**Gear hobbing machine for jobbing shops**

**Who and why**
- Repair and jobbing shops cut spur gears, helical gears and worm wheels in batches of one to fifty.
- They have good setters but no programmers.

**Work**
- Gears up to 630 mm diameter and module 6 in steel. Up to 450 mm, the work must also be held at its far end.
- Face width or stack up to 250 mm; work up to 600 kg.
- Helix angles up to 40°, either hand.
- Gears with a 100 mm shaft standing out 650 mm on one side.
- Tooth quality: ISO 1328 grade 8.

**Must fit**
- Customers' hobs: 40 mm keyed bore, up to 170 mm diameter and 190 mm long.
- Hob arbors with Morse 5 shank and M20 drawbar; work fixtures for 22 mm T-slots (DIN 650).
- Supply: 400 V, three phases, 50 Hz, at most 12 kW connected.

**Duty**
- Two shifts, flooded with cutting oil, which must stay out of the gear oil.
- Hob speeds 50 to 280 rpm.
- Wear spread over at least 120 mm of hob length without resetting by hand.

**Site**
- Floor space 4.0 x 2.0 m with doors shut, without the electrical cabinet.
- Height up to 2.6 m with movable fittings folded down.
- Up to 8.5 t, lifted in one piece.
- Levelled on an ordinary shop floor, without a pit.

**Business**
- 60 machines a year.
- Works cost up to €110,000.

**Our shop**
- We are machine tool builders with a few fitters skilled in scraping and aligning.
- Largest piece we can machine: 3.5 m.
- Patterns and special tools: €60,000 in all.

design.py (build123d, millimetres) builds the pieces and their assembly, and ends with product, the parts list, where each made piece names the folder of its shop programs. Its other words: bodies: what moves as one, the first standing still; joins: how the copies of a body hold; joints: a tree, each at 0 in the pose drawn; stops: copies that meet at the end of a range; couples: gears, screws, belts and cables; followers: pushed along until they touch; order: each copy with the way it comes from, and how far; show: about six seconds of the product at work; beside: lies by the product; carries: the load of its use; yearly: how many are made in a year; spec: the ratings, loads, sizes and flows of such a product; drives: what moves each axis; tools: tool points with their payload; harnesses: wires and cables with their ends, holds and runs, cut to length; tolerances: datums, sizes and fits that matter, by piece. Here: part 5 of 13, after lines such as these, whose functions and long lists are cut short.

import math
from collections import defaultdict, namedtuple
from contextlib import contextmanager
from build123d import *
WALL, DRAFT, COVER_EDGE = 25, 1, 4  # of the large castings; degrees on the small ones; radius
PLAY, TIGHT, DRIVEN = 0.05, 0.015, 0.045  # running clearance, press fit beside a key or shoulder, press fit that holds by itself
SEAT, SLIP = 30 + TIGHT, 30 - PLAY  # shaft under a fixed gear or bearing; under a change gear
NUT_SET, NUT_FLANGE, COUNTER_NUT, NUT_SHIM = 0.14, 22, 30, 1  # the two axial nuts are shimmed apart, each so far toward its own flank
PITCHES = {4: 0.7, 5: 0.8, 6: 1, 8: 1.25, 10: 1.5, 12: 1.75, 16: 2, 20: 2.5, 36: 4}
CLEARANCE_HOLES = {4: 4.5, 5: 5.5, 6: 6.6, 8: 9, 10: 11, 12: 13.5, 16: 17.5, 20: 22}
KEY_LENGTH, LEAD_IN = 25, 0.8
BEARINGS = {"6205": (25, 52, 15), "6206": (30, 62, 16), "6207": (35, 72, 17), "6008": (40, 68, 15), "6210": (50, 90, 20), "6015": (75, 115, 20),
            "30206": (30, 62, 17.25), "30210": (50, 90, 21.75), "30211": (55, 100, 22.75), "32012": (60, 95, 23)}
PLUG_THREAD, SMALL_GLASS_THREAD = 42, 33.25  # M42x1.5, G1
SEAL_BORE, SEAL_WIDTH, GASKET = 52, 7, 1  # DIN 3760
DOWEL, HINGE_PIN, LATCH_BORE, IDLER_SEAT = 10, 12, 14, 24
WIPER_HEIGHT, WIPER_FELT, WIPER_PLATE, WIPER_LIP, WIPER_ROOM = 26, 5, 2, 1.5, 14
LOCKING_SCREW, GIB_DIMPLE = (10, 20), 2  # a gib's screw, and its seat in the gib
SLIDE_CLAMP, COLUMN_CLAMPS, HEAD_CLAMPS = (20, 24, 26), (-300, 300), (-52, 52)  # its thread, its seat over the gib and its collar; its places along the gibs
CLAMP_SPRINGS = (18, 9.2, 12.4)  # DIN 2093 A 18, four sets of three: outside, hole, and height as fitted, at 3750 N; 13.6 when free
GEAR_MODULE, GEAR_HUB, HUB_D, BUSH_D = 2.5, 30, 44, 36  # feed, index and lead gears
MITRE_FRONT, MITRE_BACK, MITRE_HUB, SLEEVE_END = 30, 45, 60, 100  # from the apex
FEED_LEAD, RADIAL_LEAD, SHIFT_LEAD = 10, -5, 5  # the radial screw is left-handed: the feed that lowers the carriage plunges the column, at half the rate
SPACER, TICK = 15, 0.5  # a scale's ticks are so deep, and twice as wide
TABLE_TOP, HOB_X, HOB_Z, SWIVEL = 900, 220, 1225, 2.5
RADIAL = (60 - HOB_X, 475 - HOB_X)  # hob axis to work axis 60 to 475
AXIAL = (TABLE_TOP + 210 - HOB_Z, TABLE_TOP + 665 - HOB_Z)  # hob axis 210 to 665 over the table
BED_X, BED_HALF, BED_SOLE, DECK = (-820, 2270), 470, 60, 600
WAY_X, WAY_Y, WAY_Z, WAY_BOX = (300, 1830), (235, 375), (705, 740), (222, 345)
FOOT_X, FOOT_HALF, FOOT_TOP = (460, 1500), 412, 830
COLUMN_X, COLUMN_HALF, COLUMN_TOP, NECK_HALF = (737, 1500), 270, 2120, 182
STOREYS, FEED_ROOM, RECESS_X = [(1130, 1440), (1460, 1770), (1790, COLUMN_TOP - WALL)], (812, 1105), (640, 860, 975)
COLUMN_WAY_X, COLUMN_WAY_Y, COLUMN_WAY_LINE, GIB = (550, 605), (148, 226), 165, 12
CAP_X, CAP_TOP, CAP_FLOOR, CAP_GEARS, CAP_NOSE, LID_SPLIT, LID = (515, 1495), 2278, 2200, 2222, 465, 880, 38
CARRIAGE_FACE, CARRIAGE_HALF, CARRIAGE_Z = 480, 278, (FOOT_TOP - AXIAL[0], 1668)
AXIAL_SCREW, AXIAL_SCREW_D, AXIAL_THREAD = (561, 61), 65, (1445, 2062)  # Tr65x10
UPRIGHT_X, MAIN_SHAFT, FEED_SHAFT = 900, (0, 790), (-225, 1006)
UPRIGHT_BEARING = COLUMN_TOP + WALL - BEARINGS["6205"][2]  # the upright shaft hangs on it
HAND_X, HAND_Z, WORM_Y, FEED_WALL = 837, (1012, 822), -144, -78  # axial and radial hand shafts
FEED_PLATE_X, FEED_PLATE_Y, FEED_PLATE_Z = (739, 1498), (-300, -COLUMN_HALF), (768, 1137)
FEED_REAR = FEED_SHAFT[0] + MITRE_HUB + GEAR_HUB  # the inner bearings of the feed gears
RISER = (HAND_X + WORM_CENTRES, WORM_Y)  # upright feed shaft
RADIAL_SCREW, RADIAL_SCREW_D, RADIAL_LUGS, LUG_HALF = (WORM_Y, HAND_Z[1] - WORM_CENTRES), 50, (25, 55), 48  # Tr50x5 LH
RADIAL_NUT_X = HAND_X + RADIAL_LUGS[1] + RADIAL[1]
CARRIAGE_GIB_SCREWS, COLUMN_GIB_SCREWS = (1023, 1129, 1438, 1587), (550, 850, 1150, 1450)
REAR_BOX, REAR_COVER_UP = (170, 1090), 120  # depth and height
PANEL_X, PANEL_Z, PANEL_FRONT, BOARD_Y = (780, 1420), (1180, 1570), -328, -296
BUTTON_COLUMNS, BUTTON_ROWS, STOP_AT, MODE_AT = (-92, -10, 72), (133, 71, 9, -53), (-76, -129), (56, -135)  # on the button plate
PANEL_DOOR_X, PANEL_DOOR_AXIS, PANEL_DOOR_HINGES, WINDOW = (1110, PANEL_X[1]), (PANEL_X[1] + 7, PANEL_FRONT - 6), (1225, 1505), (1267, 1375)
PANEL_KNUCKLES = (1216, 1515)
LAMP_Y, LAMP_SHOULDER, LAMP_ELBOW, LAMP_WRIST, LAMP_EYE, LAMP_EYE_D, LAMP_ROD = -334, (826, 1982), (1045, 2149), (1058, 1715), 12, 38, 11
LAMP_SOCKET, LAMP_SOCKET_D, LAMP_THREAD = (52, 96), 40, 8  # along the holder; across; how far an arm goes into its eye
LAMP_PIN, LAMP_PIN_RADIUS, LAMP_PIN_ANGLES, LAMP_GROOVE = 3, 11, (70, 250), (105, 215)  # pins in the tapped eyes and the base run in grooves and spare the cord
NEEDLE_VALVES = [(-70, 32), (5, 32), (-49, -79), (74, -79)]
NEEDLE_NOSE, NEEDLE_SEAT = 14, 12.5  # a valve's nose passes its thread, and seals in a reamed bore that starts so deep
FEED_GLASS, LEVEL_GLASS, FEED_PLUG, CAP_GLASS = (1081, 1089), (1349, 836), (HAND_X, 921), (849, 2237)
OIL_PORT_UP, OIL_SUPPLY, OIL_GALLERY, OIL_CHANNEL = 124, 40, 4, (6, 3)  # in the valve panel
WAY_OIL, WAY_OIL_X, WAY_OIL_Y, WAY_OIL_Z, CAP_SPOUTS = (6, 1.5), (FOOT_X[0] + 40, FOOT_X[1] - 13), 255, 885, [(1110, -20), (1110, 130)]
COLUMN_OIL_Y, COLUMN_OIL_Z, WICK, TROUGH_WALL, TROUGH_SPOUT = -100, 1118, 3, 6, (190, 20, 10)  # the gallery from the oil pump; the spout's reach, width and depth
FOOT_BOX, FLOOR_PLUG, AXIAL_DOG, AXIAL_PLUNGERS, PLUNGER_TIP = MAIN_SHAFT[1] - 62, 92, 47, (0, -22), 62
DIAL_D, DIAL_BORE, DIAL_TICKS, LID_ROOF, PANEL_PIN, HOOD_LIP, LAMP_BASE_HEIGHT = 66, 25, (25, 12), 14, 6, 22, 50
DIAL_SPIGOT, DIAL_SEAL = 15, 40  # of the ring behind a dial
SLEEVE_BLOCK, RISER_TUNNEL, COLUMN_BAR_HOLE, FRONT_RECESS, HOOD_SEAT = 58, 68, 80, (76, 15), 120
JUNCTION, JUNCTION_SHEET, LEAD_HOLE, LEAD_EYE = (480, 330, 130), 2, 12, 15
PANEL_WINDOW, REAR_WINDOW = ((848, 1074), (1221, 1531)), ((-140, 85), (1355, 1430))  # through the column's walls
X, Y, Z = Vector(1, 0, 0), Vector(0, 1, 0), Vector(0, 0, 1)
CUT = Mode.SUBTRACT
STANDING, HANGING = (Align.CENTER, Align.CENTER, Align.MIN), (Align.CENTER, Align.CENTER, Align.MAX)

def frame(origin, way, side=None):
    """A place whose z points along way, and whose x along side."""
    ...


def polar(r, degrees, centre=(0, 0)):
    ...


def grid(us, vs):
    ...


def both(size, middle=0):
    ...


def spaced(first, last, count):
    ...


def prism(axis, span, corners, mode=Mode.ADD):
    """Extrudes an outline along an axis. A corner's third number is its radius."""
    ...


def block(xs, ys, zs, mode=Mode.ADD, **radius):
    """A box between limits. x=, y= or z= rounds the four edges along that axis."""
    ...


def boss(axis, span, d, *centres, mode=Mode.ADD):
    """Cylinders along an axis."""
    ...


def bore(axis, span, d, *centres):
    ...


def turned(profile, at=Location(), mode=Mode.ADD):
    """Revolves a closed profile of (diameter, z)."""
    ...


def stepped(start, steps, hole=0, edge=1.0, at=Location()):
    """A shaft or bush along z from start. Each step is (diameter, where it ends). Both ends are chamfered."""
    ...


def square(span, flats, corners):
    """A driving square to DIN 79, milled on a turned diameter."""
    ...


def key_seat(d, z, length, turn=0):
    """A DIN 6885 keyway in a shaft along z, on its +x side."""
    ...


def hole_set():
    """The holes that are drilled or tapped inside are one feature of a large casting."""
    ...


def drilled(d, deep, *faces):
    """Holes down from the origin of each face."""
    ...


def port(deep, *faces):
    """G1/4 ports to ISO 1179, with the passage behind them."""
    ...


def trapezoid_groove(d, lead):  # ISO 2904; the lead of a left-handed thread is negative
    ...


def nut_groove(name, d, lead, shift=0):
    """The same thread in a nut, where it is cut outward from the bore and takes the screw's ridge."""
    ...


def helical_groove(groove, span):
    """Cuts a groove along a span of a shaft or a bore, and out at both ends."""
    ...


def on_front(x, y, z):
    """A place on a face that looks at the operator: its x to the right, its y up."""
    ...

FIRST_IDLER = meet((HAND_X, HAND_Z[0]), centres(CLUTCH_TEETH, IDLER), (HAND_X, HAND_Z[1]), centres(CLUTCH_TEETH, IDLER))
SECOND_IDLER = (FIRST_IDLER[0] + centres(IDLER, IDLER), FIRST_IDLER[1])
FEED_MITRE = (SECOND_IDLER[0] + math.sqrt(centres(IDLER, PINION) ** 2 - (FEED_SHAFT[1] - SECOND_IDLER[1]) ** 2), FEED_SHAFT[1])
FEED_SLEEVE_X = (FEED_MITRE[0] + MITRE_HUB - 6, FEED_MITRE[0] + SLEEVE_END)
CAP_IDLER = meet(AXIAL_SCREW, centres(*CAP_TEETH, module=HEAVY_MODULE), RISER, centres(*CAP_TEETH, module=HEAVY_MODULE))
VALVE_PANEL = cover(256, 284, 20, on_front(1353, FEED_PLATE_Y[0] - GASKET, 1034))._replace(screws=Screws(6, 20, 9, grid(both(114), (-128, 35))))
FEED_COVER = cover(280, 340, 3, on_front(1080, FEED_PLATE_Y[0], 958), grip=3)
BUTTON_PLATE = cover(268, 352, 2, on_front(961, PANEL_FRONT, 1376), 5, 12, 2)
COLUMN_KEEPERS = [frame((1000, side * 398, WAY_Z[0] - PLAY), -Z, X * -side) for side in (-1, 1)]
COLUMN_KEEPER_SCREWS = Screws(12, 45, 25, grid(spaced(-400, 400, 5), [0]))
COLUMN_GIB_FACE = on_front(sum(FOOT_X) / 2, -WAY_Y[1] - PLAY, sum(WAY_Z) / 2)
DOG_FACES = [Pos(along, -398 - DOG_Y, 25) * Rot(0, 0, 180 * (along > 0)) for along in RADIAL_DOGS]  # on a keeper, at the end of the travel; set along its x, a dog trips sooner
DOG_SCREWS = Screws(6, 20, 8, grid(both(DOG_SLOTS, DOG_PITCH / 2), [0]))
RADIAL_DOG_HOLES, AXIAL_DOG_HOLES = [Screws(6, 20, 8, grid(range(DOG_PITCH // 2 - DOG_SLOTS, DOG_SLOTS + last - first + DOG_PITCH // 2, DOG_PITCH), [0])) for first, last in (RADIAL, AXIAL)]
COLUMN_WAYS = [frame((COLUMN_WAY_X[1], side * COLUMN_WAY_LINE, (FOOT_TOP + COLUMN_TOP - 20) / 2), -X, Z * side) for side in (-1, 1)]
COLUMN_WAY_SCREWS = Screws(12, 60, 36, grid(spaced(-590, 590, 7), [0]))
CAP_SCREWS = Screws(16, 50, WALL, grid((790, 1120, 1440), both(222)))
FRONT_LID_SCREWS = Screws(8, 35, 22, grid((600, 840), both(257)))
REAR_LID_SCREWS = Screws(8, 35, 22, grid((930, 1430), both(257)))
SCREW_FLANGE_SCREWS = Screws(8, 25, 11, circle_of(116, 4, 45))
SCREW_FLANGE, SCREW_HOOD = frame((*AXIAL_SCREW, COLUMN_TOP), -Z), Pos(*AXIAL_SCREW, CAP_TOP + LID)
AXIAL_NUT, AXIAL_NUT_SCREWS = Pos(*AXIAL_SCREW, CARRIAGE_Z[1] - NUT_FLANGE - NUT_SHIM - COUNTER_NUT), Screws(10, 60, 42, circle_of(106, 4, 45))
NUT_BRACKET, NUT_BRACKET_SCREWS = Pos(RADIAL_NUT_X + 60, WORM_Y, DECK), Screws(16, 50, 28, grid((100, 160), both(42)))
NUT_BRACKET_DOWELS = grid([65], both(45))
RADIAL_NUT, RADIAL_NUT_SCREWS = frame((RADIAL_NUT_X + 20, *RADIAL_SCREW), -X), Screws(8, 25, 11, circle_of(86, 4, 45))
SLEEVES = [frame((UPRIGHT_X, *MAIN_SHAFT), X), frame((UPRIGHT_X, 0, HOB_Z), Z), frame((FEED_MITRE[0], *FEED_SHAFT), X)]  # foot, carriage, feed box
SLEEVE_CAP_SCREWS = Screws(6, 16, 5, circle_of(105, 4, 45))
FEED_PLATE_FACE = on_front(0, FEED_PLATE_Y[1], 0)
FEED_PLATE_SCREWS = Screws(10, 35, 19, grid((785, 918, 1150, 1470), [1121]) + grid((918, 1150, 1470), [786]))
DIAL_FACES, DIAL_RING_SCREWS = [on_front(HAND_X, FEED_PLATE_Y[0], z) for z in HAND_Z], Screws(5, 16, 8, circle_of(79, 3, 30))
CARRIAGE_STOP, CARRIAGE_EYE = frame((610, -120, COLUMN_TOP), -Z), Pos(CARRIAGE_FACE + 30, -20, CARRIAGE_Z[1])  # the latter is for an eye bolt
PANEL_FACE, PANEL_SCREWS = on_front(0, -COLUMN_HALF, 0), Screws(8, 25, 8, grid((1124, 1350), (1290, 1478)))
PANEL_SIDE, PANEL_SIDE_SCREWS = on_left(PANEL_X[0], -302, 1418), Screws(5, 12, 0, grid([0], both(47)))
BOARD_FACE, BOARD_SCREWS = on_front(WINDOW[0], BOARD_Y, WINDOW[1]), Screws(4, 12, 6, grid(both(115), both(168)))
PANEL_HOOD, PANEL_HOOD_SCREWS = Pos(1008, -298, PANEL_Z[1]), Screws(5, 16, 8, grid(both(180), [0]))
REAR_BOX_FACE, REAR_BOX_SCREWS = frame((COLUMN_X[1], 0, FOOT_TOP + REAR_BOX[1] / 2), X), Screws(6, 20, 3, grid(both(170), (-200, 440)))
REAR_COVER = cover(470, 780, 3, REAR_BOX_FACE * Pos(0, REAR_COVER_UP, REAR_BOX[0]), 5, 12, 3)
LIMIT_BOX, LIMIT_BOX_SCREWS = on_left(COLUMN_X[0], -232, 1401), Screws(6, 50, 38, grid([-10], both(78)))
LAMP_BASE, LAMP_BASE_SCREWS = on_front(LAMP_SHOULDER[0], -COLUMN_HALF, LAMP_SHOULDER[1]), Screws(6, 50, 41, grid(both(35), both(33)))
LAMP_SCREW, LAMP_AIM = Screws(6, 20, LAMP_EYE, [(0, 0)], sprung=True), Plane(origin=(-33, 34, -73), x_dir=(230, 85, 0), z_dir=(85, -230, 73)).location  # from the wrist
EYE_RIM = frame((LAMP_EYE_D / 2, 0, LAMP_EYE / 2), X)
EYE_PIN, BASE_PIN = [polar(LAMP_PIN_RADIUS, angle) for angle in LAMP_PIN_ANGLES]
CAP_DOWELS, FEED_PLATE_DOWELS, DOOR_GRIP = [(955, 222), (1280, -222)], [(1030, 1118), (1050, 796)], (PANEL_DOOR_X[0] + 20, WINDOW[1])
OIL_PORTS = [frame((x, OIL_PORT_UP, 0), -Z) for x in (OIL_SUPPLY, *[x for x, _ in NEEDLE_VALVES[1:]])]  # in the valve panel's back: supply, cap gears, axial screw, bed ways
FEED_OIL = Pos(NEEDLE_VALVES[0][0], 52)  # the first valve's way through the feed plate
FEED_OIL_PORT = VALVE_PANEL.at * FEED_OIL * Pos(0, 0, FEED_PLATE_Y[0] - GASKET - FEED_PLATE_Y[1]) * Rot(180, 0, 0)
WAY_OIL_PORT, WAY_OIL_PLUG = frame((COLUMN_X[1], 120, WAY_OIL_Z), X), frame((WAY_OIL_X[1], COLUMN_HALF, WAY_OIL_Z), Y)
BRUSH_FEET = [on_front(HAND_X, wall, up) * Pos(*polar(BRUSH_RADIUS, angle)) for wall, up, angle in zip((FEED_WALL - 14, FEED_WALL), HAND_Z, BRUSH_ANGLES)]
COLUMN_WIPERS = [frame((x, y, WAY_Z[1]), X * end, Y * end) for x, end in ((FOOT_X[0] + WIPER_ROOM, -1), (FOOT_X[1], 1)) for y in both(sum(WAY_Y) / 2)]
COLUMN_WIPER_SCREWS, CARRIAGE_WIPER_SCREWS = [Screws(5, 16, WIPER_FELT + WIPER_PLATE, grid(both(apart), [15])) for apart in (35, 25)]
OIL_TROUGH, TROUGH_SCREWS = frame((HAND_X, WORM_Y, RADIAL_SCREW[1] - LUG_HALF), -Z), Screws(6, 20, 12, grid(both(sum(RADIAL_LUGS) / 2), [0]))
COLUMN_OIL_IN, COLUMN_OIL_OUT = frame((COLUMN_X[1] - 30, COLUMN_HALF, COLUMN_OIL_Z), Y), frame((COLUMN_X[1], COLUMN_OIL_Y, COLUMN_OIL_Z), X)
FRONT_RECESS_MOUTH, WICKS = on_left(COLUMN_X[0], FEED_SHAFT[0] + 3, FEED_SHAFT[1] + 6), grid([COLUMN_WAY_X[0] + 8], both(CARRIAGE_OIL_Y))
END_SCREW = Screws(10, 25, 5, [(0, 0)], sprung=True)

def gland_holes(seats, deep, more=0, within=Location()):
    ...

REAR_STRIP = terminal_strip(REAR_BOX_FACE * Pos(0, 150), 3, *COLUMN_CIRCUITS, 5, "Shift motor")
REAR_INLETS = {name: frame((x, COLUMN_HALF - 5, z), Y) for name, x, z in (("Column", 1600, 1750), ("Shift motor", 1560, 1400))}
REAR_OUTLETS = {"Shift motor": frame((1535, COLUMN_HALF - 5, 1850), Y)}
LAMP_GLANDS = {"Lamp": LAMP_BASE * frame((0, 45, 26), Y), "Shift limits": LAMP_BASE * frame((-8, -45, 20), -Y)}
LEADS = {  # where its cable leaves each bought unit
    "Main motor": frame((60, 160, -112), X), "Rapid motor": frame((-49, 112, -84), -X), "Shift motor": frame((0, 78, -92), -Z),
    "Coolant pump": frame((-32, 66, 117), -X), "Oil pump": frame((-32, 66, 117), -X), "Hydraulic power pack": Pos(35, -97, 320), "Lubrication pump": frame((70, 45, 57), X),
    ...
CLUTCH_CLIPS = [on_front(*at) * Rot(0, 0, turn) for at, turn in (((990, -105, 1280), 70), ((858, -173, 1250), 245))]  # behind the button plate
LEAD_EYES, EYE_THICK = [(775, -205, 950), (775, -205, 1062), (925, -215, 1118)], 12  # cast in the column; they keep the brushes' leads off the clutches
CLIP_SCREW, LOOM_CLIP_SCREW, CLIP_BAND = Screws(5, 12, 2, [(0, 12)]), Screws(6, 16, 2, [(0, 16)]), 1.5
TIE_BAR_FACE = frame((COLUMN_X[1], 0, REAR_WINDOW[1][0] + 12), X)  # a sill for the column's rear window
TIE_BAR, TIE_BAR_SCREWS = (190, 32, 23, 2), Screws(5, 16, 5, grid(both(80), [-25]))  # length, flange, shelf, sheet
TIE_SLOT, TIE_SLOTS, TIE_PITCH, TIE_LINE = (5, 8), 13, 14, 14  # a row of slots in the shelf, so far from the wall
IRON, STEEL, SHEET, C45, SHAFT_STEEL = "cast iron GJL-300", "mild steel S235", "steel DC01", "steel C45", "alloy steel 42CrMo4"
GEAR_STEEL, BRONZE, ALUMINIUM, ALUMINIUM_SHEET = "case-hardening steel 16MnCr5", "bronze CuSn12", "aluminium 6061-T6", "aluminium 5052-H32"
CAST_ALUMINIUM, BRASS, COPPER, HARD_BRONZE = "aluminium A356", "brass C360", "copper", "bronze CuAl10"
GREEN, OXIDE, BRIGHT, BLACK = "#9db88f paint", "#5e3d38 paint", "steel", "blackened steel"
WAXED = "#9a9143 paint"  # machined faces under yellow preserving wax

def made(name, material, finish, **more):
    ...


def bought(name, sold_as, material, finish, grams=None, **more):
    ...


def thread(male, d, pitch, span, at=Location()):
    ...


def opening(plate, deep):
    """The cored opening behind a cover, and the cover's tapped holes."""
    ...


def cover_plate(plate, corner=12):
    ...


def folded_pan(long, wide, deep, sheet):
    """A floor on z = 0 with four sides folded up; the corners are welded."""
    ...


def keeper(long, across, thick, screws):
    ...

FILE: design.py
# ---------------------------------------------------------------- Column
@made("Column", IRON, GREEN, threads=[thread(False, 10, PITCHES[10], (0, -21), foot) for foot in BRUSH_FEET])
def make_column():
    front, back, side = COLUMN_X[0] + WALL, COLUMN_X[1] - WALL, COLUMN_HALF - WALL
    sole, wall, neck, block_end = WAY_Z[1], FEED_WALL + WALL, RECESS_X[0] + WALL, UPRIGHT_X + SLEEVE_END
    hands = [(HAND_X, z) for z in HAND_Z]
    with BuildPart() as column:
        block(FOOT_X, both(FOOT_HALF), (WAY_Z[0] - PLAY, FOOT_TOP), z=10)
        block(FOOT_X, (-WAY_Y[1] - GIB - PLAY, WAY_Y[1]), (DECK, sole), CUT)
        block((FOOT_X[0], COLUMN_WAY_X[0]), both(WAY_Y[0]), (sole, FOOT_TOP), CUT)  # clears the table
        block((COLUMN_WAY_X[1], front), both(NECK_HALF), (FOOT_TOP, COLUMN_TOP))
        block(COLUMN_X, both(COLUMN_HALF), (FOOT_TOP, COLUMN_TOP), z=8)
        block(COLUMN_X, (-FOOT_HALF, -COLUMN_HALF), (FEED_PLATE_Z[0] - 1, FOOT_TOP), CUT)
        # The recess between the ways, in which the carriage's tail rises
        block((COLUMN_WAY_X[0], RECESS_X[0]), both(COLUMN_WAY_Y[0]), (FOOT_TOP, COLUMN_TOP), CUT)
        block(RECESS_X[:2], both(COLUMN_WAY_Y[0]), (STOREYS[0][0], COLUMN_TOP), CUT)
        block(RECESS_X[1:], both(80), (STOREYS[0][0], COLUMN_TOP), CUT)
        block(RECESS_X[::2], both(65), (HOB_Z + AXIAL[0] - 65, STOREYS[0][0]), CUT)
        # Cores
        half_room = [(back, side, 20), (front, side, 15), (front, 173, 15), (RECESS_X[1] + WALL, 173), (RECESS_X[1] + WALL, 105), (block_end, 105)]
        for storey in STOREYS:
            prism("z", storey, half_room + [(x, -y, *r) for x, y, *r in half_room[::-1]], CUT)
        block((block_end + 60, back - 70), (wall, side - 65), (FEED_ROOM[1], COLUMN_TOP), CUT, z=50)
        block((block_end, back), (wall, side), (FOOT_TOP, FEED_ROOM[1]), CUT)
        block((block_end, back), (-65, WAY_BOX[0] - 7), (sole, FOOT_TOP + 25), CUT)
        for near, roof in ((wall, 1020), (65 + WALL, FEED_ROOM[1])):
            prism("z", (sole, roof), [(neck, near), (RECESS_X[2], near), (RECESS_X[2], WAY_BOX[0] - 7), (front, WAY_BOX[0] - 7), (front, 155), (neck, 155)], CUT)
        block((neck, front), (-155, FEED_WALL - 14), FEED_ROOM, CUT)
        block((back - 1, FOOT_X[1]), both(50), (sole, MAIN_SHAFT[1] + 50), CUT)
        # The mitre box of the main shaft
        block((UPRIGHT_X - 58, block_end), both(65), (FOOT_BOX, MAIN_SHAFT[1] + 100))
        sleeve_seat(SLEEVES[0])
        bore("z", (DECK, MAIN_SHAFT[1] + MITRE_HUB), FLOOR_PLUG, (UPRIGHT_X, 0))
        bore("z", (MAIN_SHAFT[1], MAIN_SHAFT[1] + MITRE_HUB + 16), 62, (UPRIGHT_X, 0))
        bore("z", (MAIN_SHAFT[1], STOREYS[0][0]), 50, (UPRIGHT_X, 0))
        bore("x", (FOOT_X[0], UPRIGHT_X), 40, MAIN_SHAFT)
        # The feed box
        block((front, back), (-COLUMN_HALF, FEED_WALL), (FEED_ROOM[0], 1042), CUT)
        block((front, back), (-COLUMN_HALF, FEED_WALL - 14), (1042, FEED_ROOM[1]), CUT)
        block(both(8, (FIRST_IDLER[0] + SECOND_IDLER[0]) / 2), (-COLUMN_HALF, FEED_WALL), (FEED_ROOM[0], LEVEL_GLASS[1] + 4))  # a weir holds the oil at the glass; the second idler dips in it
        bore("y", (-COLUMN_HALF, WORM_Y - 48), 108, hands[1])
        block(both(RADIAL_LUGS[0], HAND_X), (WORM_Y - 68, FEED_WALL), (sole, HAND_Z[1]), CUT)
        block((HAND_X + RADIAL_LUGS[1], FOOT_X[1]), both(60, WORM_Y), (sole, RADIAL_SCREW[1] + 55), CUT)  # tunnel for the radial nut
        block((FOOT_X[0], HAND_X - RADIAL_LUGS[1]), both(40, WORM_Y), (sole, RADIAL_SCREW[1] + 40), CUT)
        for way in (-1, 1):
            inner, outer = [HAND_X + way * reach for reach in RADIAL_LUGS]
            block((inner, outer), both(LUG_HALF, WORM_Y), (RADIAL_SCREW[1] - LUG_HALF, sole + 20), x=20)
            bore("x", (inner, outer), 54, RADIAL_SCREW)
            bore("x", (outer - way * 20, outer), 62, RADIAL_SCREW)
        bore("y", (FEED_WALL - 130, FEED_WALL), 54, *hands)
        bore("y", (FEED_WALL, FEED_WALL + 15), 52, *hands)
        bore("y", (FEED_WALL, FEED_WALL + 17), 44, *hands)
        for at, rows in ((SECOND_IDLER, 1), (FEED_MITRE, 2)):
            boss("y", (FEED_REAR, FEED_WALL), 92, at)
            bore("y", (FEED_REAR, FEED_REAR + 16 * rows), 62, at)
            bore("y", (FEED_REAR, FEED_REAR + 16 * rows + 3), 54, at)
        boss("z", (1042, COLUMN_TOP), 92, RISER)
        block((RECESS_X[1] + WALL, RISER[0]), (RISER[1], -105), (STOREYS[0][0], COLUMN_TOP))
        bore("z", (1042, STOREYS[0][0]), 62, RISER)
        bore("z", (1075, COLUMN_TOP), RISER_TUNNEL, RISER)
        drilled(*FRONT_RECESS, FRONT_RECESS_MOUTH)  # blind: the axial clutch runs behind it
        bore("x", (back, COLUMN_X[1]), 40, FEED_SHAFT)
        bore("y", both(COLUMN_HALF), COLUMN_BAR_HOLE, (1042, 1977))
        bore("y", (-FOOT_HALF, -WAY_Y[1] - GIB), LOCKING_SCREW[0], *grid(COLUMN_GIB_SCREWS, [sum(WAY_Z) / 2]))
        # Oil for the valve panel, and from there for the bed's ways
        port(COLUMN_HALF - COLUMN_OIL_Y + 4, COLUMN_OIL_IN)
        drilled(10, 13, COLUMN_OIL_OUT)  # M10x1
        drilled(4, COLUMN_X[1] - COLUMN_OIL_IN.position.X, COLUMN_OIL_OUT)
        block(both(92, VALVE_PANEL.at.position.X), (-COLUMN_HALF, -side), both(16, VALVE_PANEL.at.position.Z + OIL_PORT_UP), CUT, y=15)
        drilled(10, 17, WAY_OIL_PORT)
        drilled(8, 14, WAY_OIL_PLUG)
        drilled(6, COLUMN_HALF + WAY_OIL_Y + 4, WAY_OIL_PLUG)
        for y in both(WAY_OIL_Y):
            bore("z", (sole, WAY_OIL_Z), 5, (WAY_OIL_X[1], y))
            block((WAY_OIL_X[0], WAY_OIL_X[1] + 5), both(WAY_OIL[0] / 2, y), (sole, sole + WAY_OIL[1]), CUT, z=2.5)
        # The cables' ways
        block(PANEL_WINDOW[0], (-COLUMN_HALF, -side), PANEL_WINDOW[1], CUT, y=15)
        block((PANEL_WINDOW[0][0], 1230), (-side, -190), (STOREYS[0][1], STOREYS[1][0]), CUT)
        block((back, COLUMN_X[1]), *REAR_WINDOW, CUT, x=15)
        block((front + 8, 960), (-235, -195), (FEED_ROOM[1], STOREYS[0][0]), CUT, z=15)
        drilled(40, WALL, LAMP_BASE)
        for x, y, z in LEAD_EYES:
            block((x - 23, x + LEAD_EYE), both(28, y), (z, z + EYE_THICK), z=8)
            bore("z", (z, z + EYE_THICK), LEAD_EYE, (x, y))
        block((FOOT_X[0], FOOT_X[0] + WIPER_ROOM), both(WAY_Y[1] + GIB + PLAY), (sole, sole + WIPER_HEIGHT + 4), CUT)
        with hole_set():
            drilled(LEAD_HOLE, WALL, LIMIT_BOX * Pos(LEADS["Limit switch box"].position))
            drilled(LEAD_HOLE, 2 * WALL + 5, BOARD_FACE * Pos(LEADS["Programme board"].position))
            drilled(10, 24, *BRUSH_FEET)
            clamp_seats(COLUMN_GIB_FACE * Pos(0, 0, GIB), COLUMN_CLAMPS)
            COLUMN_KEEPER_SCREWS.tap(*COLUMN_KEEPERS)
            COLUMN_WAY_SCREWS.tap(*COLUMN_WAYS)
            CAP_SCREWS.tap(Pos(0, 0, COLUMN_TOP))
            FEED_PLATE_SCREWS.tap(FEED_PLATE_FACE)
            PANEL_SCREWS.tap(PANEL_FACE)
            REAR_BOX_SCREWS.tap(REAR_BOX_FACE)
            LIMIT_BOX_SCREWS.tap(LIMIT_BOX)
            LAMP_BASE_SCREWS.tap(LAMP_BASE)
            drilled(DOWEL, WALL, *[Pos(*at, COLUMN_TOP) for at in CAP_DOWELS], *[FEED_PLATE_FACE * Pos(*at) for at in FEED_PLATE_DOWELS])
            COLUMN_WIPER_SCREWS.tap(*COLUMN_WIPERS)
            TROUGH_SCREWS.tap(OIL_TROUGH)
            REAR_STRIP.screws.tap(REAR_STRIP.face)
            CLIP_SCREW.tap(*CLUTCH_CLIPS)
            TIE_BAR_SCREWS.tap(TIE_BAR_FACE)
    return column.part


def sleeve_seat(apex, reach=-45):
    """The room of a sleeve mitre gear, the seat of its two 6210 bearings, and the tapped holes of its cap."""
    turned([(0, reach), (87, reach), (87, MITRE_HUB), (90, MITRE_HUB), (90, SLEEVE_END), (0, SLEEVE_END)], apex, CUT)
    SLEEVE_CAP_SCREWS.tap(apex * Pos(0, 0, SLEEVE_END))


def gib(long, wide, dimples, thick=GIB):
    block(both(long / 2), both(wide / 2), (0, thick))
    bore("z", (thick - GIB_DIMPLE, thick), LOCKING_SCREW[0] + 0.2, *grid(dimples, [0]))


def wiper(way, pattern, thick, lip=0):
    """A strip as wide as a way, with its edge on y = 0 or so far back from it."""
    with BuildPart() as strip:
        half = (way[1] - way[0]) / 2
        prism("z", (0, thick), [(-half, lip), (half, lip), (half, WIPER_HEIGHT, 4), (-half, WIPER_HEIGHT, 4)])
        pattern.clear()
    return strip.part


@made("Column wiper", "felt", "felt")
def make_column_wiper():
    return wiper(WAY_Y, COLUMN_WIPER_SCREWS, WIPER_FELT)


@made("Column wiper plate", SHEET, "zinc steel")
def make_column_wiper_plate():
    return wiper(WAY_Y, COLUMN_WIPER_SCREWS, WIPER_PLATE, WIPER_LIP)


@made("Carriage wiper", "felt", "felt")
def make_carriage_wiper():
    return wiper(COLUMN_WAY_Y, CARRIAGE_WIPER_SCREWS, WIPER_FELT)


@made("Carriage wiper plate", SHEET, "zinc steel")
def make_carriage_wiper_plate():
    return wiper(COLUMN_WAY_Y, CARRIAGE_WIPER_SCREWS, WIPER_PLATE, WIPER_LIP)


def oil_trough_pan(wall, mode=Mode.ADD):
    """The pan and its spout with so much wall round them, with draft from the rim."""
    (reach, wide, deep), mitres = TROUGH_SPOUT, WORM_Y - MAIN_SHAFT[0]
    drafted_block(both(RADIAL_LUGS[0] + wall), (mitres - 60 - wall, 66 + wall), 20 + wall, 6 + wall, mode)
    drafted_block((0, reach + TROUGH_WALL - wall), both(wide / 2 + wall, mitres), deep + wall, 2, mode)


def drafted_block(xs, ys, top, corner, mode=Mode.ADD):
    with BuildSketch() as plan, Locations((sum(xs) / 2, sum(ys) / 2)):
        RectangleRounded(xs[1] - xs[0], ys[1] - ys[0], corner)
    extrude(plan.sketch, top, taper=2 * DRAFT, mode=mode)


@made("Oil trough", CAST_ALUMINIUM, OXIDE)
def make_oil_trough():  # under the feed box and the foot's mitres; the radial worm wheel dips in it, and its spout ends over the oil bay
    with BuildPart() as trough:
        drafted_block(both(RADIAL_LUGS[1] - 2), both(15), TROUGH_SCREWS.grip, 10)
        oil_trough_pan(TROUGH_WALL)
        oil_trough_pan(0, CUT)
        TROUGH_SCREWS.clear()
    return trough.part


@bought("Oil wick", "wool felt wick 3.5 x 25", "felt", "felt", 1)
def make_oil_wick():  # it lets a few drops an hour through the cap's floor
    with BuildPart() as wick:
        boss("z", (0, WALL), WICK + 0.5)
    return wick.part


@made("Column gib", IRON, BRIGHT)
def make_column_gib():
    with BuildPart() as strip:
        gib(FOOT_X[1] - FOOT_X[0], WAY_Z[1] - WAY_Z[0] - 0.2, [x - sum(FOOT_X) / 2 for x in COLUMN_GIB_SCREWS])
    return strip.part


@made("Column keeper", C45, BRIGHT)
def make_column_keeper():
    with BuildPart() as strip:
        keeper(900, (-48, 14), 25, COLUMN_KEEPER_SCREWS)
        RADIAL_DOG_HOLES.tap(DOG_FACES[0])
        DOG_SCREWS.tap(DOG_FACES[1])
    return strip.part


@made("Column way", C45, WAXED)
def make_column_way():
    with BuildPart() as way:
        block(both((COLUMN_TOP - 20 - FOOT_TOP) / 2), [y - COLUMN_WAY_LINE for y in COLUMN_WAY_Y], (0, COLUMN_WAY_X[1] - COLUMN_WAY_X[0]))
        COLUMN_WAY_SCREWS.clear(over=20)
    return way.part


@made("Way plug", C45, WAXED)
def make_way_plug():  # driven in over a screw, just under the face
    with BuildPart() as plug:
        turned([(0, -6), (19, -6), (20 + DRIVEN, -5), (20 + DRIVEN, -0.2), (0, -0.2)])
    return plug.part


def cap_outline(back, inset=0, rounded=0):
    """The plan of the cap and its front lid, with the nose over the axial screw."""
    x, nose, half = CAP_X[0] + inset, CAP_NOSE + inset, COLUMN_HALF - inset
    return [(back - inset, -half, rounded), (back - inset, half, rounded), (x, half, 30 - inset), (x, 185 - inset / 2, 20), (nose, 150 - inset / 2, 20),
            (nose, inset / 2 - 45, 20), (x, inset / 2 - 78, 20), (x, -half, 30 - inset)]


@made("Column cap", IRON, GREEN, threads=[thread(False, 16, 2, (0, -WALL), CARRIAGE_STOP)])
def make_column_cap():
    floor = COLUMN_TOP + WALL
    with BuildPart() as cap:
        prism("z", (COLUMN_TOP, CAP_TOP), cap_outline(CAP_X[1], rounded=12))
        prism("z", (floor, CAP_TOP), cap_outline(CAP_X[1], 24, 12), CUT)
        bore("z", (CAP_FLOOR, CAP_TOP), 154, AXIAL_SCREW)
        boss("z", (floor, CAP_FLOOR), 130, AXIAL_SCREW)
        boss("z", (floor, CAP_GEARS), 60, CAP_IDLER)
        boss("z", (floor, CAP_GEARS), 92, RISER)
        bore("z", (COLUMN_TOP, CAP_FLOOR), 80, AXIAL_SCREW)
        for span in ((COLUMN_TOP, COLUMN_TOP + BEARINGS["30210"][2]), (CAP_FLOOR - BEARINGS["30210"][2], CAP_FLOOR)):
            bore("z", span, 90, AXIAL_SCREW)
        bore("z", (CAP_GEARS - 28, CAP_GEARS), 24, CAP_IDLER)
        bore("z", (COLUMN_TOP, CAP_GEARS), 54, RISER)
        bore("z", (CAP_GEARS - 16, CAP_GEARS), 62, RISER)
        bore("z", (COLUMN_TOP, floor), 44, (UPRIGHT_X, 0))
        bore("z", (UPRIGHT_BEARING, floor), 52, (UPRIGHT_X, 0))
        bore("z", (COLUMN_TOP, floor), DOWEL, *CAP_DOWELS)
        bore("z", (COLUMN_TOP, floor), 10, *CAP_SPOUTS)  # M10x1
        bore("z", (COLUMN_TOP, floor), WICK, *WICKS)  # the oil drips onto the ways
        bore("y", (-COLUMN_HALF, 24 - COLUMN_HALF), PLUG_THREAD, CAP_GLASS)
        with Locations(CARRIAGE_STOP):
            Cylinder(8, WALL, align=HANGING, mode=CUT)
        CAP_SCREWS.clear(Pos(0, 0, COLUMN_TOP))
        SCREW_FLANGE_SCREWS.tap(SCREW_FLANGE)
        FRONT_LID_SCREWS.tap(Pos(0, 0, CAP_TOP))
        REAR_LID_SCREWS.tap(Pos(0, 0, CAP_TOP))
    return cap.part


@made("Front lid", IRON, GREEN)
def make_front_lid():
    with BuildPart() as lid:
        prism("z", (0, LID), cap_outline(LID_SPLIT))
        fillet([edge for edge in lid.edges().group_by(Axis.Z)[-1] if edge.center().X < LID_SPLIT], 4)
        prism("z", (0, LID - LID_ROOF), cap_outline(LID_SPLIT, 24, 12), CUT)
        bore("z", (0, LID), HOOD_SEAT, AXIAL_SCREW)
        FRONT_LID_SCREWS.clear(over=LID)
    return lid.part


@made("Rear lid", IRON, GREEN)
def make_rear_lid():
    ridge, peak, eave = 1071, 60, 24
    with BuildPart() as lid:
        prism("y", both(COLUMN_HALF + 4), [(LID_SPLIT, 0), (CAP_X[1], 0), (CAP_X[1], eave, 8), (ridge, peak, 400), (LID_SPLIT, LID)])
        prism("y", both(COLUMN_HALF - 24), [(LID_SPLIT + 14, 0), (CAP_X[1] - 24, 0), (CAP_X[1] - 24, eave - 10), (ridge, peak - 12, 400), (LID_SPLIT + 14, LID - 10)], CUT)
        REAR_LID_SCREWS.clear(over=peak)
    return lid.part


@made("Screw hood", C45, WAXED)
def make_screw_hood():
    with BuildPart() as hood:
        stepped(-12, [(HOOD_SEAT + 2 * DRIVEN, 0), (150, 46)], edge=2)
        bore("z", (-12, 38), 108)
    return hood.part


@made("Screw flange", C45, WAXED)
def make_screw_flange():
    with BuildPart() as flange:
        stepped(0, [(140, 22)], 63)
        bore("z", (0, 2), 82)
        SCREW_FLANGE_SCREWS.clear()
    return flange.part


@made("Carriage stop", C45, BLACK, threads=[thread(True, 16, 2, (-4, -22))])
def make_carriage_stop():
    with BuildPart() as stop:
        stepped(-22, [(16, -4), (13, 0), (28, COLUMN_TOP - CARRIAGE_Z[1] - AXIAL[1])])
    return stop.part


AXIAL_NUT_SEAT = CAP_FLOOR - AXIAL_THREAD[0]


@made("Axial screw", SHAFT_STEEL, BLACK, threads=[thread(True, 50, 1.5, (AXIAL_NUT_SEAT, CAP_GEARS - AXIAL_THREAD[0]))])
def make_axial_screw():
    up = lambda z: z - AXIAL_THREAD[0]
    with BuildPart() as screw:
        stepped(0, [(AXIAL_SCREW_D, up(AXIAL_THREAD[1] - 24)), (53, up(AXIAL_THREAD[1])), (85, up(COLUMN_TOP - 24)), (62, up(COLUMN_TOP)), (50 + TIGHT, AXIAL_NUT_SEAT - 4),
                    (47.5, AXIAL_NUT_SEAT), (50, up(CAP_GEARS)), (SEAT, top := up(CAP_GEARS + GEAR_HUB - 0.5))])
        key_seat(30, up(CAP_GEARS + GEAR_HUB / 2), KEY_LENGTH)
        END_SCREW.tap(Pos(0, 0, top))
        helical_groove(trapezoid_groove(AXIAL_SCREW_D, FEED_LEAD), (0, up(AXIAL_THREAD[1] - 24)))
    return screw.part


@made("Axial nut", BRONZE, "bronze")
def make_axial_nut():  # carries the carriage's weight
    groove = nut_groove("Axial", AXIAL_SCREW_D, FEED_LEAD, -NUT_SET)
    with BuildPart() as nut:
        stepped(-78, [(85 - PLAY, 0), (130, NUT_FLANGE)], groove.d)
        AXIAL_NUT_SCREWS.clear()
        helical_groove(groove, (-78, NUT_FLANGE))
    return nut.part


@made("Axial counter nut", BRONZE, "bronze")
def make_axial_counter_nut():  # holds the carriage down against the cut
    groove, span = nut_groove("Axial counter", AXIAL_SCREW_D, FEED_LEAD, NUT_SET), (NUT_FLANGE + NUT_SHIM, NUT_FLANGE + NUT_SHIM + COUNTER_NUT)
    with BuildPart() as nut:
        stepped(span[0], [(130, span[1])], groove.d)
        AXIAL_NUT_SCREWS.clear()
        helical_groove(groove, span)
    return nut.part


@made("Nut shim", SHEET, BRIGHT)
def make_nut_shim():  # a thicker one takes up wear
    with BuildPart() as shim:
        boss("z", (0, NUT_SHIM), 128)
        bore("z", (0, NUT_SHIM), AXIAL_SCREW_D + 5)
        AXIAL_NUT_SCREWS.clear()
    return shim.part


@made("Slide clamp", C45, BLACK, threads=[thread(True, SLIDE_CLAMP[0], 1.5, (CLAMP_SPRINGS[2], SLIDE_CLAMP[1] - 2.5))])
def make_slide_clamp():  # screwed home on its springs, it keeps a gib pressed on its way: the slide has no play, and its drive still moves it
    (screwed, seat, collar), (_, hole, high) = SLIDE_CLAMP, CLAMP_SPRINGS
    with BuildPart() as plug:
        stepped(0.5, [(hole - 0.2, high), (screwed, seat - 2.5), (screwed - 2.3, seat), (collar, seat + 4)], edge=0.5)
        square((seat + 4, seat + 14), 14, 17)
    return plug.part


@bought("Clamp springs", "pack of 12 disc springs DIN 2093 A 18 (18 x 9.2 x 1), four sets of three, 13.6 high when free", "spring steel", BLACK, 18)
def make_clamp_springs():  # pressed nearly flat
    return plain_ring(*CLAMP_SPRINGS)


def clamp_seats(back, places):
    """Tapped holes and spot faces behind a gib."""
    screwed, seat, collar = SLIDE_CLAMP
    drilled(screwed, seat, *[back * Pos(along, 0, seat) for along in places])
    drilled(collar + 2, 5, *[back * Pos(along, 0, seat + 5) for along in places])


RADIAL_THREAD, RADIAL_BACK = (RADIAL_LUGS[1] + 22, RADIAL_NUT_X - HAND_X - RADIAL[0] + 105), RADIAL_LUGS[1] - 20 + BEARINGS["30206"][2]


@made("Radial screw", SHAFT_STEEL, BRIGHT, threads=[thread(True, 30, 1.5, (-RADIAL_BACK - 15, -RADIAL_BACK))])
def make_radial_screw():
    with BuildPart() as screw:
        stepped(-RADIAL_BACK - 15, [(30, -RADIAL_BACK), (27.5, 4 - RADIAL_BACK), (SEAT, RADIAL_BACK), (38, RADIAL_THREAD[0]), (RADIAL_SCREW_D, RADIAL_THREAD[1])])
        key_seat(30, 0, KEY_LENGTH)
        helical_groove(trapezoid_groove(RADIAL_SCREW_D, RADIAL_LEAD), RADIAL_THREAD)
    return screw.part


@made("Radial spacer", C45, BLACK)
def make_radial_spacer():  # between the wheel and a bearing
    with BuildPart() as ring:
        stepped(0, [(40, RADIAL_LUGS[1] - 20 - GEAR_HUB / 2)], 30.1, 0.5)
    return ring.part


@made("Floor plug", STEEL, BLACK)
def make_floor_plug():  # keeps the oil in the foot's mitre box
    with BuildPart() as plug:
        stepped(0, [(FLOOR_PLUG + 4 * TIGHT, 10)])
    return plug.part


@made("Radial nut", BRONZE, "bronze")
def make_radial_nut():
    groove = nut_groove("Radial", RADIAL_SCREW_D, RADIAL_LEAD)
    with BuildPart() as nut:
        stepped(-2 * NUT_HALF, [(NUT_SEAT - PLAY, 0), (104, 20)], groove.d)
        RADIAL_NUT_SCREWS.clear()
        helical_groove(groove, (-2 * NUT_HALF, 20))
    return nut.part


NUT_HEIGHT, NUT_SEAT, NUT_HALF = RADIAL_SCREW[1] - DECK, 68, 40


def nut_bracket_casting(sole=0):
    """Foot, boss and rib, with fillets, draft from the sole, and stock on the nut's face."""
    foot, back = NUT_BRACKET_SCREWS.grip, -NUT_HALF - 5
    for front, half, top in ((185, 64, foot), (6, 56, NUT_HEIGHT + 52), (172, 12, NUT_HEIGHT - 38)):
        with BuildSketch(Plane.XY.offset(sole)) as plan, Locations((front, 0)):
            RectangleRounded(front - back + 20, 2 * half, 10, align=(Align.MAX, Align.CENTER))
        extrude(plan.sketch, top - sole, taper=DRAFT)
    prism("y", both(13), [(175, foot + 8), (175, NUT_HEIGHT), (45, NUT_HEIGHT), (45, NUT_HEIGHT - 38)], CUT)
    prism("y", both(70), [(back - 30, sole), (back, sole), polar(2 * NUT_HEIGHT, 90 - DRAFT, (back, sole)), (back - 30, 2 * NUT_HEIGHT)], CUT)
    fillet(edges().filter_by_position(Axis.Z, *both(0.1, foot)).filter_by_position(Axis.Y, *both(57)).filter_by_position(Axis.X, back + 2, 175), COVER_EDGE)


@made("Nut bracket", IRON, OXIDE)
def make_nut_bracket():
    with BuildPart() as bracket:
        nut_bracket_casting()
        split(bisect_by=Plane.YZ.offset(-NUT_HALF))
        bore("x", both(NUT_HALF), NUT_SEAT, (0, NUT_HEIGHT))
        RADIAL_NUT_SCREWS.tap(NUT_BRACKET.inverse() * RADIAL_NUT)
        NUT_BRACKET_SCREWS.clear()
        bore("z", (0, NUT_BRACKET_SCREWS.grip), DOWEL, *NUT_BRACKET_DOWELS)
    return bracket.part


@made("Feed plate", IRON, GREEN)
def make_feed_plate():
    outer, inner = FEED_PLATE_Y
    with BuildPart() as plate:
        block(FEED_PLATE_X, FEED_PLATE_Y, FEED_PLATE_Z, y=22)
        fillet(plate.edges().group_by(Axis.Y)[0], 5)
        block(FEED_SLEEVE_X, (inner - 20, FEED_SHAFT[0] + SLEEVE_BLOCK), both(SLEEVE_BLOCK, FEED_SHAFT[1]), x=18)
        block((FEED_SLEEVE_X[1], FEED_SLEEVE_X[1] + 72), (inner - 17, inner), both(62, FEED_SHAFT[1]), CUT)
        sleeve_seat(SLEEVES[2], MITRE_BACK)
        bore("y", FEED_PLATE_Y, BEARINGS["6205"][1], *grid([HAND_X], HAND_Z))
        bore("y", (inner - 17, inner), 62, SECOND_IDLER)
        bore("y", FEED_PLATE_Y, 24, FIRST_IDLER)
        bore("y", FEED_PLATE_Y, PLUG_THREAD, FEED_GLASS, LEVEL_GLASS, FEED_PLUG)
        block(both(100, LEVEL_GLASS[0] - 15), (outer, outer + 14), (FEED_PLATE_Z[0] + 30, 886), CUT, y=10)
        boss("y", (outer - 12, outer), 76, FEED_GLASS)
        bore("y", (outer - 12, outer), PLUG_THREAD, FEED_GLASS)
        FEED_PLATE_SCREWS.clear(FEED_PLATE_FACE)
        DIAL_RING_SCREWS.tap(*DIAL_FACES)
        bore("y", FEED_PLATE_Y, DOWEL, *FEED_PLATE_DOWELS)
        drilled(10, 12, FEED_OIL_PORT)  # M10x1
        drilled(4, inner - outer, FEED_OIL_PORT)
        for part in (FEED_COVER, VALVE_PANEL):
            part.screws.tap(part.at)
    return plate.part


@made("Feed cover", SHEET, GREEN)
def make_feed_cover():
    with BuildPart() as plate:
        cover_plate(FEED_COVER, 8)
        u, v, _ = (FEED_COVER.at.inverse() * on_front(FEED_GLASS[0], 0, FEED_GLASS[1])).position
        block(both(52, u), (v - 42, v + 100), (0, FEED_COVER.thick), CUT, z=30)
    return plate.part


OIL_CHANNELS = [(NEEDLE_VALVES[0], (OIL_SUPPLY, NEEDLE_VALVES[0][1])), NEEDLE_VALVES[2:]]  # in its back, closed by the gasket
OIL_GALLERIES = [(OIL_SUPPLY, NEEDLE_VALVES[2][1] - 4), *NEEDLE_VALVES]  # drilled down from its top edge to these
GALLERY_PLUGS = [frame((x, VALVE_PANEL.high / 2, VALVE_PANEL.thick / 2), Y) for x, _ in OIL_GALLERIES]  # set in thread sealant


@made("Valve panel", STEEL, GREEN)
def make_valve_panel():
    (wide, deep), middle = OIL_CHANNEL, VALVE_PANEL.thick / 2
    with BuildPart() as plate:
        cover_plate(VALVE_PANEL, 8)
        bore("z", (VALVE_PANEL.thick - NEEDLE_SEAT, VALVE_PANEL.thick), 20, *NEEDLE_VALVES)
        bore("z", (0, VALVE_PANEL.thick), NEEDLE_NOSE, *NEEDLE_VALVES)
        for (left, y), (right, _) in OIL_CHANNELS:
            block((left, right + wide), both(wide / 2, y), (0, deep), CUT, z=2.9)
            bore("z", (deep, middle), 3, (OIL_SUPPLY, y))
        for (_, y), mouth in zip(OIL_GALLERIES, GALLERY_PLUGS):
            drilled(OIL_GALLERY, mouth.position.Y - y, mouth)
        drilled(6, 11, *GALLERY_PLUGS)
        drilled(10, 13, *OIL_PORTS)  # M10x1
        drilled(3, middle, FEED_OIL * FLIP)
    return plate.part


@made("Panel gasket", "rubber NBR", "black rubber")
def make_panel_gasket():
    with BuildPart() as sheet:
        block(both(VALVE_PANEL.wide / 2), (-VALVE_PANEL.high / 2, FEED_OIL.position.Y + 20), (-GASKET, 0), z=8)
        bore("z", (-GASKET, 0), CLEARANCE_HOLES[VALVE_PANEL.screws.d], *VALVE_PANEL.screws.points, tuple(FEED_OIL.position)[:2])
    return sheet.part


@made("Dial ring", C45, WAXED)
def make_dial_ring():
    with BuildPart() as ring:
        stepped(-DIAL_SPIGOT, [(BEARINGS["6205"][1] - PLAY, 0), (94, 14)], DIAL_BORE + 1, 1.5)
        bore("z", (-DIAL_SPIGOT, -11 + SEAL_WIDTH), DIAL_SEAL)
        block(both(TICK), (DIAL_D / 2 + 1, 47), (14 - TICK, 14), CUT)  # index mark
        DIAL_RING_SCREWS.clear()
    return ring.part

@made("Dial", C45, BRIGHT)
def make_dial():  # a tick is 0.01 of the carriage's height, or of the work's diameter
    with BuildPart() as dial:
        stepped(0, [(DIAL_D, 36)], DIAL_BORE)
        bore("z", (28, 36), 50)
        with PolarLocations(DIAL_D / 2, DIAL_TICKS[0]):
            Box(2 * TICK, 2 * TICK, DIAL_TICKS[1], align=STANDING, mode=CUT)
        bore("x", (0, 33), 6, (0, 19))
    return dial.part


@made("Rear box", SHEET, GREEN)
def make_rear_box():
    with BuildPart() as box:
        folded_pan(2 * COLUMN_HALF - 10, REAR_BOX[1], REAR_BOX[0] - 3, 3)
        bore("z", (0, 3), 44, (FEED_SHAFT[0], FEED_SHAFT[1] - REAR_BOX_FACE.position.Z))
        (left, right), (low, top) = REAR_WINDOW
        block((left - 5, right + 5), [z - REAR_BOX_FACE.position.Z for z in (low - 5, top + 5)], (0, 3), CUT, z=20)
        for seats in (REAR_INLETS, REAR_OUTLETS):
            gland_holes(seats, 3, 0.5, REAR_BOX_FACE)
        REAR_BOX_SCREWS.clear()
        REAR_STRIP.screws.clear(REAR_BOX_FACE.inverse() * REAR_STRIP.face)
        TIE_BAR_SCREWS.clear(REAR_BOX_FACE.inverse() * TIE_BAR_FACE)
        drilled(30, 3, *[REAR_BOX_FACE.inverse() * face * FLIP for face in (WAY_OIL_PORT, COLUMN_OIL_OUT)])
    return box.part


@made("Cable tie bar", SHEET, BLACK)
def make_cable_tie_bar():
    long, flange, shelf, sheet = TIE_BAR
    with BuildPart() as bar:
        prism("x", both(long / 2), [(-flange, 0), (0, 0, 2 * sheet), (0, shelf), (-sheet, shelf), (-sheet, sheet, sheet), (-flange, sheet)])
        with BuildSketch(Plane.XZ):
            with Locations((0, TIE_LINE)), GridLocations(TIE_PITCH, 0, TIE_SLOTS, 1):
                RectangleRounded(*TIE_SLOT, 1)
        extrude(amount=sheet, mode=CUT)
        bore("z", (0, sheet), CLEARANCE_HOLES[TIE_BAR_SCREWS.d], *TIE_BAR_SCREWS.points)
    return bar.part


@made("Rear box frame", SHEET, GREEN)
def make_rear_box_frame():
    with BuildPart() as rim:
        block(both(COLUMN_HALF - 5), both(REAR_BOX[1] / 2), (-3, 0))
        opening(REAR_COVER._replace(at=Pos(0, REAR_COVER_UP)), 3)
        bore("z", (-3, 0), 44, (FEED_SHAFT[0], FEED_SHAFT[1] - REAR_BOX_FACE.position.Z))
    return rim.part


@made("Rear cover", SHEET, GREEN)
def make_rear_cover():
    with BuildPart() as plate:
        cover_plate(REAR_COVER)
    return plate.part


# ---------------------------------------------------------------- Control panel and lamp
@made("Panel box", IRON, GREEN)
def make_panel_box():
    depth, floor = (PANEL_FRONT, -COLUMN_HALF), -COLUMN_HALF - PANEL_SCREWS.grip
    with BuildPart() as box:
        block(PANEL_X, depth, PANEL_Z, y=10)
        for z in PANEL_KNUCKLES:  # the box is screwed on, and its hinge barrels are cast with it
            block((PANEL_X[0] - 13, PANEL_X[0] + 8), (depth[1] - 16, depth[1] - 3), both(24, z), z=6)
        opening(BUTTON_PLATE._replace(wide=BUTTON_PLATE.wide + 12, high=BUTTON_PLATE.high + 10), floor - PANEL_FRONT)
        block(both(124, WINDOW[0]), (PANEL_FRONT, BOARD_Y), both(177, WINDOW[1]), CUT, y=3)
        block(both(108, WINDOW[0]), (PANEL_FRONT, floor), both(160, WINDOW[1]), CUT, y=15)
        for z in PANEL_DOOR_HINGES:
            block((PANEL_X[1] - 6, PANEL_DOOR_AXIS[0] + 6), (PANEL_FRONT + 1, PANEL_FRONT + 16), (z - 20, z), z=3)
            block(both(6, PANEL_DOOR_AXIS[0]), (PANEL_DOOR_AXIS[1] - 6, PANEL_FRONT + 12), (z - 20, z), z=5.5)
            bore("z", (z - 20, z), PANEL_PIN, PANEL_DOOR_AXIS)
        block(PANEL_WINDOW[0], depth, PANEL_WINDOW[1], CUT, y=17)
        drilled(LEAD_HOLE, 2 * WALL, BOARD_FACE * Pos(LEADS["Programme board"].position))
        PANEL_SCREWS.clear(PANEL_FACE, over=60)
        BOARD_SCREWS.tap(BOARD_FACE)
        PANEL_SIDE_SCREWS.tap(PANEL_SIDE)
        PANEL_HOOD_SCREWS.tap(PANEL_HOOD)
        drilled(16, 5, on_front(DOOR_GRIP[0], PANEL_FRONT, DOOR_GRIP[1] + 30))  # for the door's magnet
    return box.part


@made("Panel hood", ALUMINIUM, "#b5ab4c paint")
def make_panel_hood():
    with BuildPart() as hood:
        prism("x", both(226), [(26, 0), (26, 28), (-36, 28), (-36, HOOD_LIP), (-28, HOOD_LIP), (-28, 0)])
        PANEL_HOOD_SCREWS.clear(over=28)
    return hood.part


@made("Button plate", ALUMINIUM_SHEET, "aluminium")
def make_button_plate():
    with BuildPart() as plate:
        cover_plate(BUTTON_PLATE, 6)
        bore("z", (0, BUTTON_PLATE.thick), 22.3, *grid(BUTTON_COLUMNS, BUTTON_ROWS), STOP_AT, MODE_AT)  # IEC 60947-5-1, 22 mm
    return plate.part


@made("Panel door", STEEL, GREEN)
def make_panel_door():
    depth = (PANEL_FRONT - 12, PANEL_FRONT)
    with BuildPart() as door:
        block(PANEL_DOOR_X, depth, PANEL_Z, y=10)
        block(both(115, WINDOW[0]), depth, both(170, WINDOW[1]), CUT, y=10)
        bore("y", depth, 6, DOOR_GRIP)
        for z in PANEL_DOOR_HINGES:
            block((PANEL_X[1], PANEL_DOOR_AXIS[0] + 6), depth, (z, z + 20))
            bore("z", (z, z + 20), PANEL_PIN + 0.1, PANEL_DOOR_AXIS)
    return door.part


@made("Door grip", STEEL, GREEN, threads=[thread(True, 6, PITCHES[6], (-2, -11))])
def make_door_grip():
    with BuildPart() as grip:
        stepped(-11, [(6, -2), (4.6, 0), (22, 10)], edge=0.8)
    return grip.part


@made("Lamp base", ALUMINIUM, "aluminium")
def make_lamp_base():
    top = -LAMP_Y - COLUMN_HALF
    with BuildPart() as base:
        block(both(46), both(45), (0, LAMP_BASE_HEIGHT), z=6)
        boss("z", (LAMP_BASE_HEIGHT, top), LAMP_EYE_D)
        block(both(26), both(26), (0, 38), CUT, z=9)  # the cables turn into the column here
        gland_holes(LAMP_GLANDS, 22, within=LAMP_BASE)
        LAMP_BASE_SCREWS.clear()
        LAMP_SCREW.tap(Pos(0, 0, top))
        bore("z", (top - LAMP_EYE - 3, top), LAMP_PIN, BASE_PIN)
        block((-46, -42), both(20), both(5.5, 12), CUT, x=4.5)
    return base.part


def lamp_eye(hole):
    stepped(0, [(LAMP_EYE_D, LAMP_EYE)], hole, 0.5)
    drilled(8, LAMP_THREAD + 2.5, EYE_RIM)


@made("Lamp eye", STEEL, "zinc steel")
def make_lamp_eye():
    with BuildPart() as eye:
        lamp_eye(CLEARANCE_HOLES[6])
        with BuildSketch():
            SlotArc(Edge.make_three_point_arc(*[polar(LAMP_PIN_RADIUS, angle) for angle in spaced(*LAMP_GROOVE, 3)]), LAMP_PIN + 0.2)
        extrude(amount=2.5, mode=CUT)
    return eye.part


@made("Lamp tapped eye", STEEL, "zinc steel")
def make_lamp_tapped_eye():
    with BuildPart() as eye:
        lamp_eye(6)
        bore("z", (0, LAMP_EYE), LAMP_PIN, EYE_PIN)
    return eye.part


LAMP_ARMS = [math.dist(LAMP_ELBOW, end) - LAMP_EYE_D for end in (LAMP_SHOULDER, LAMP_WRIST)]


def lamp_arm(long):
    stepped(-LAMP_THREAD, [(8, -2), (6.2, 0), (LAMP_ROD, long), (6.2, long + 2), (8, long + LAMP_THREAD)], edge=0.8)


def arm_threads(long):
    return [thread(True, 8, PITCHES[8], span) for span in ((-2, -LAMP_THREAD), (long + 2, long + LAMP_THREAD))]
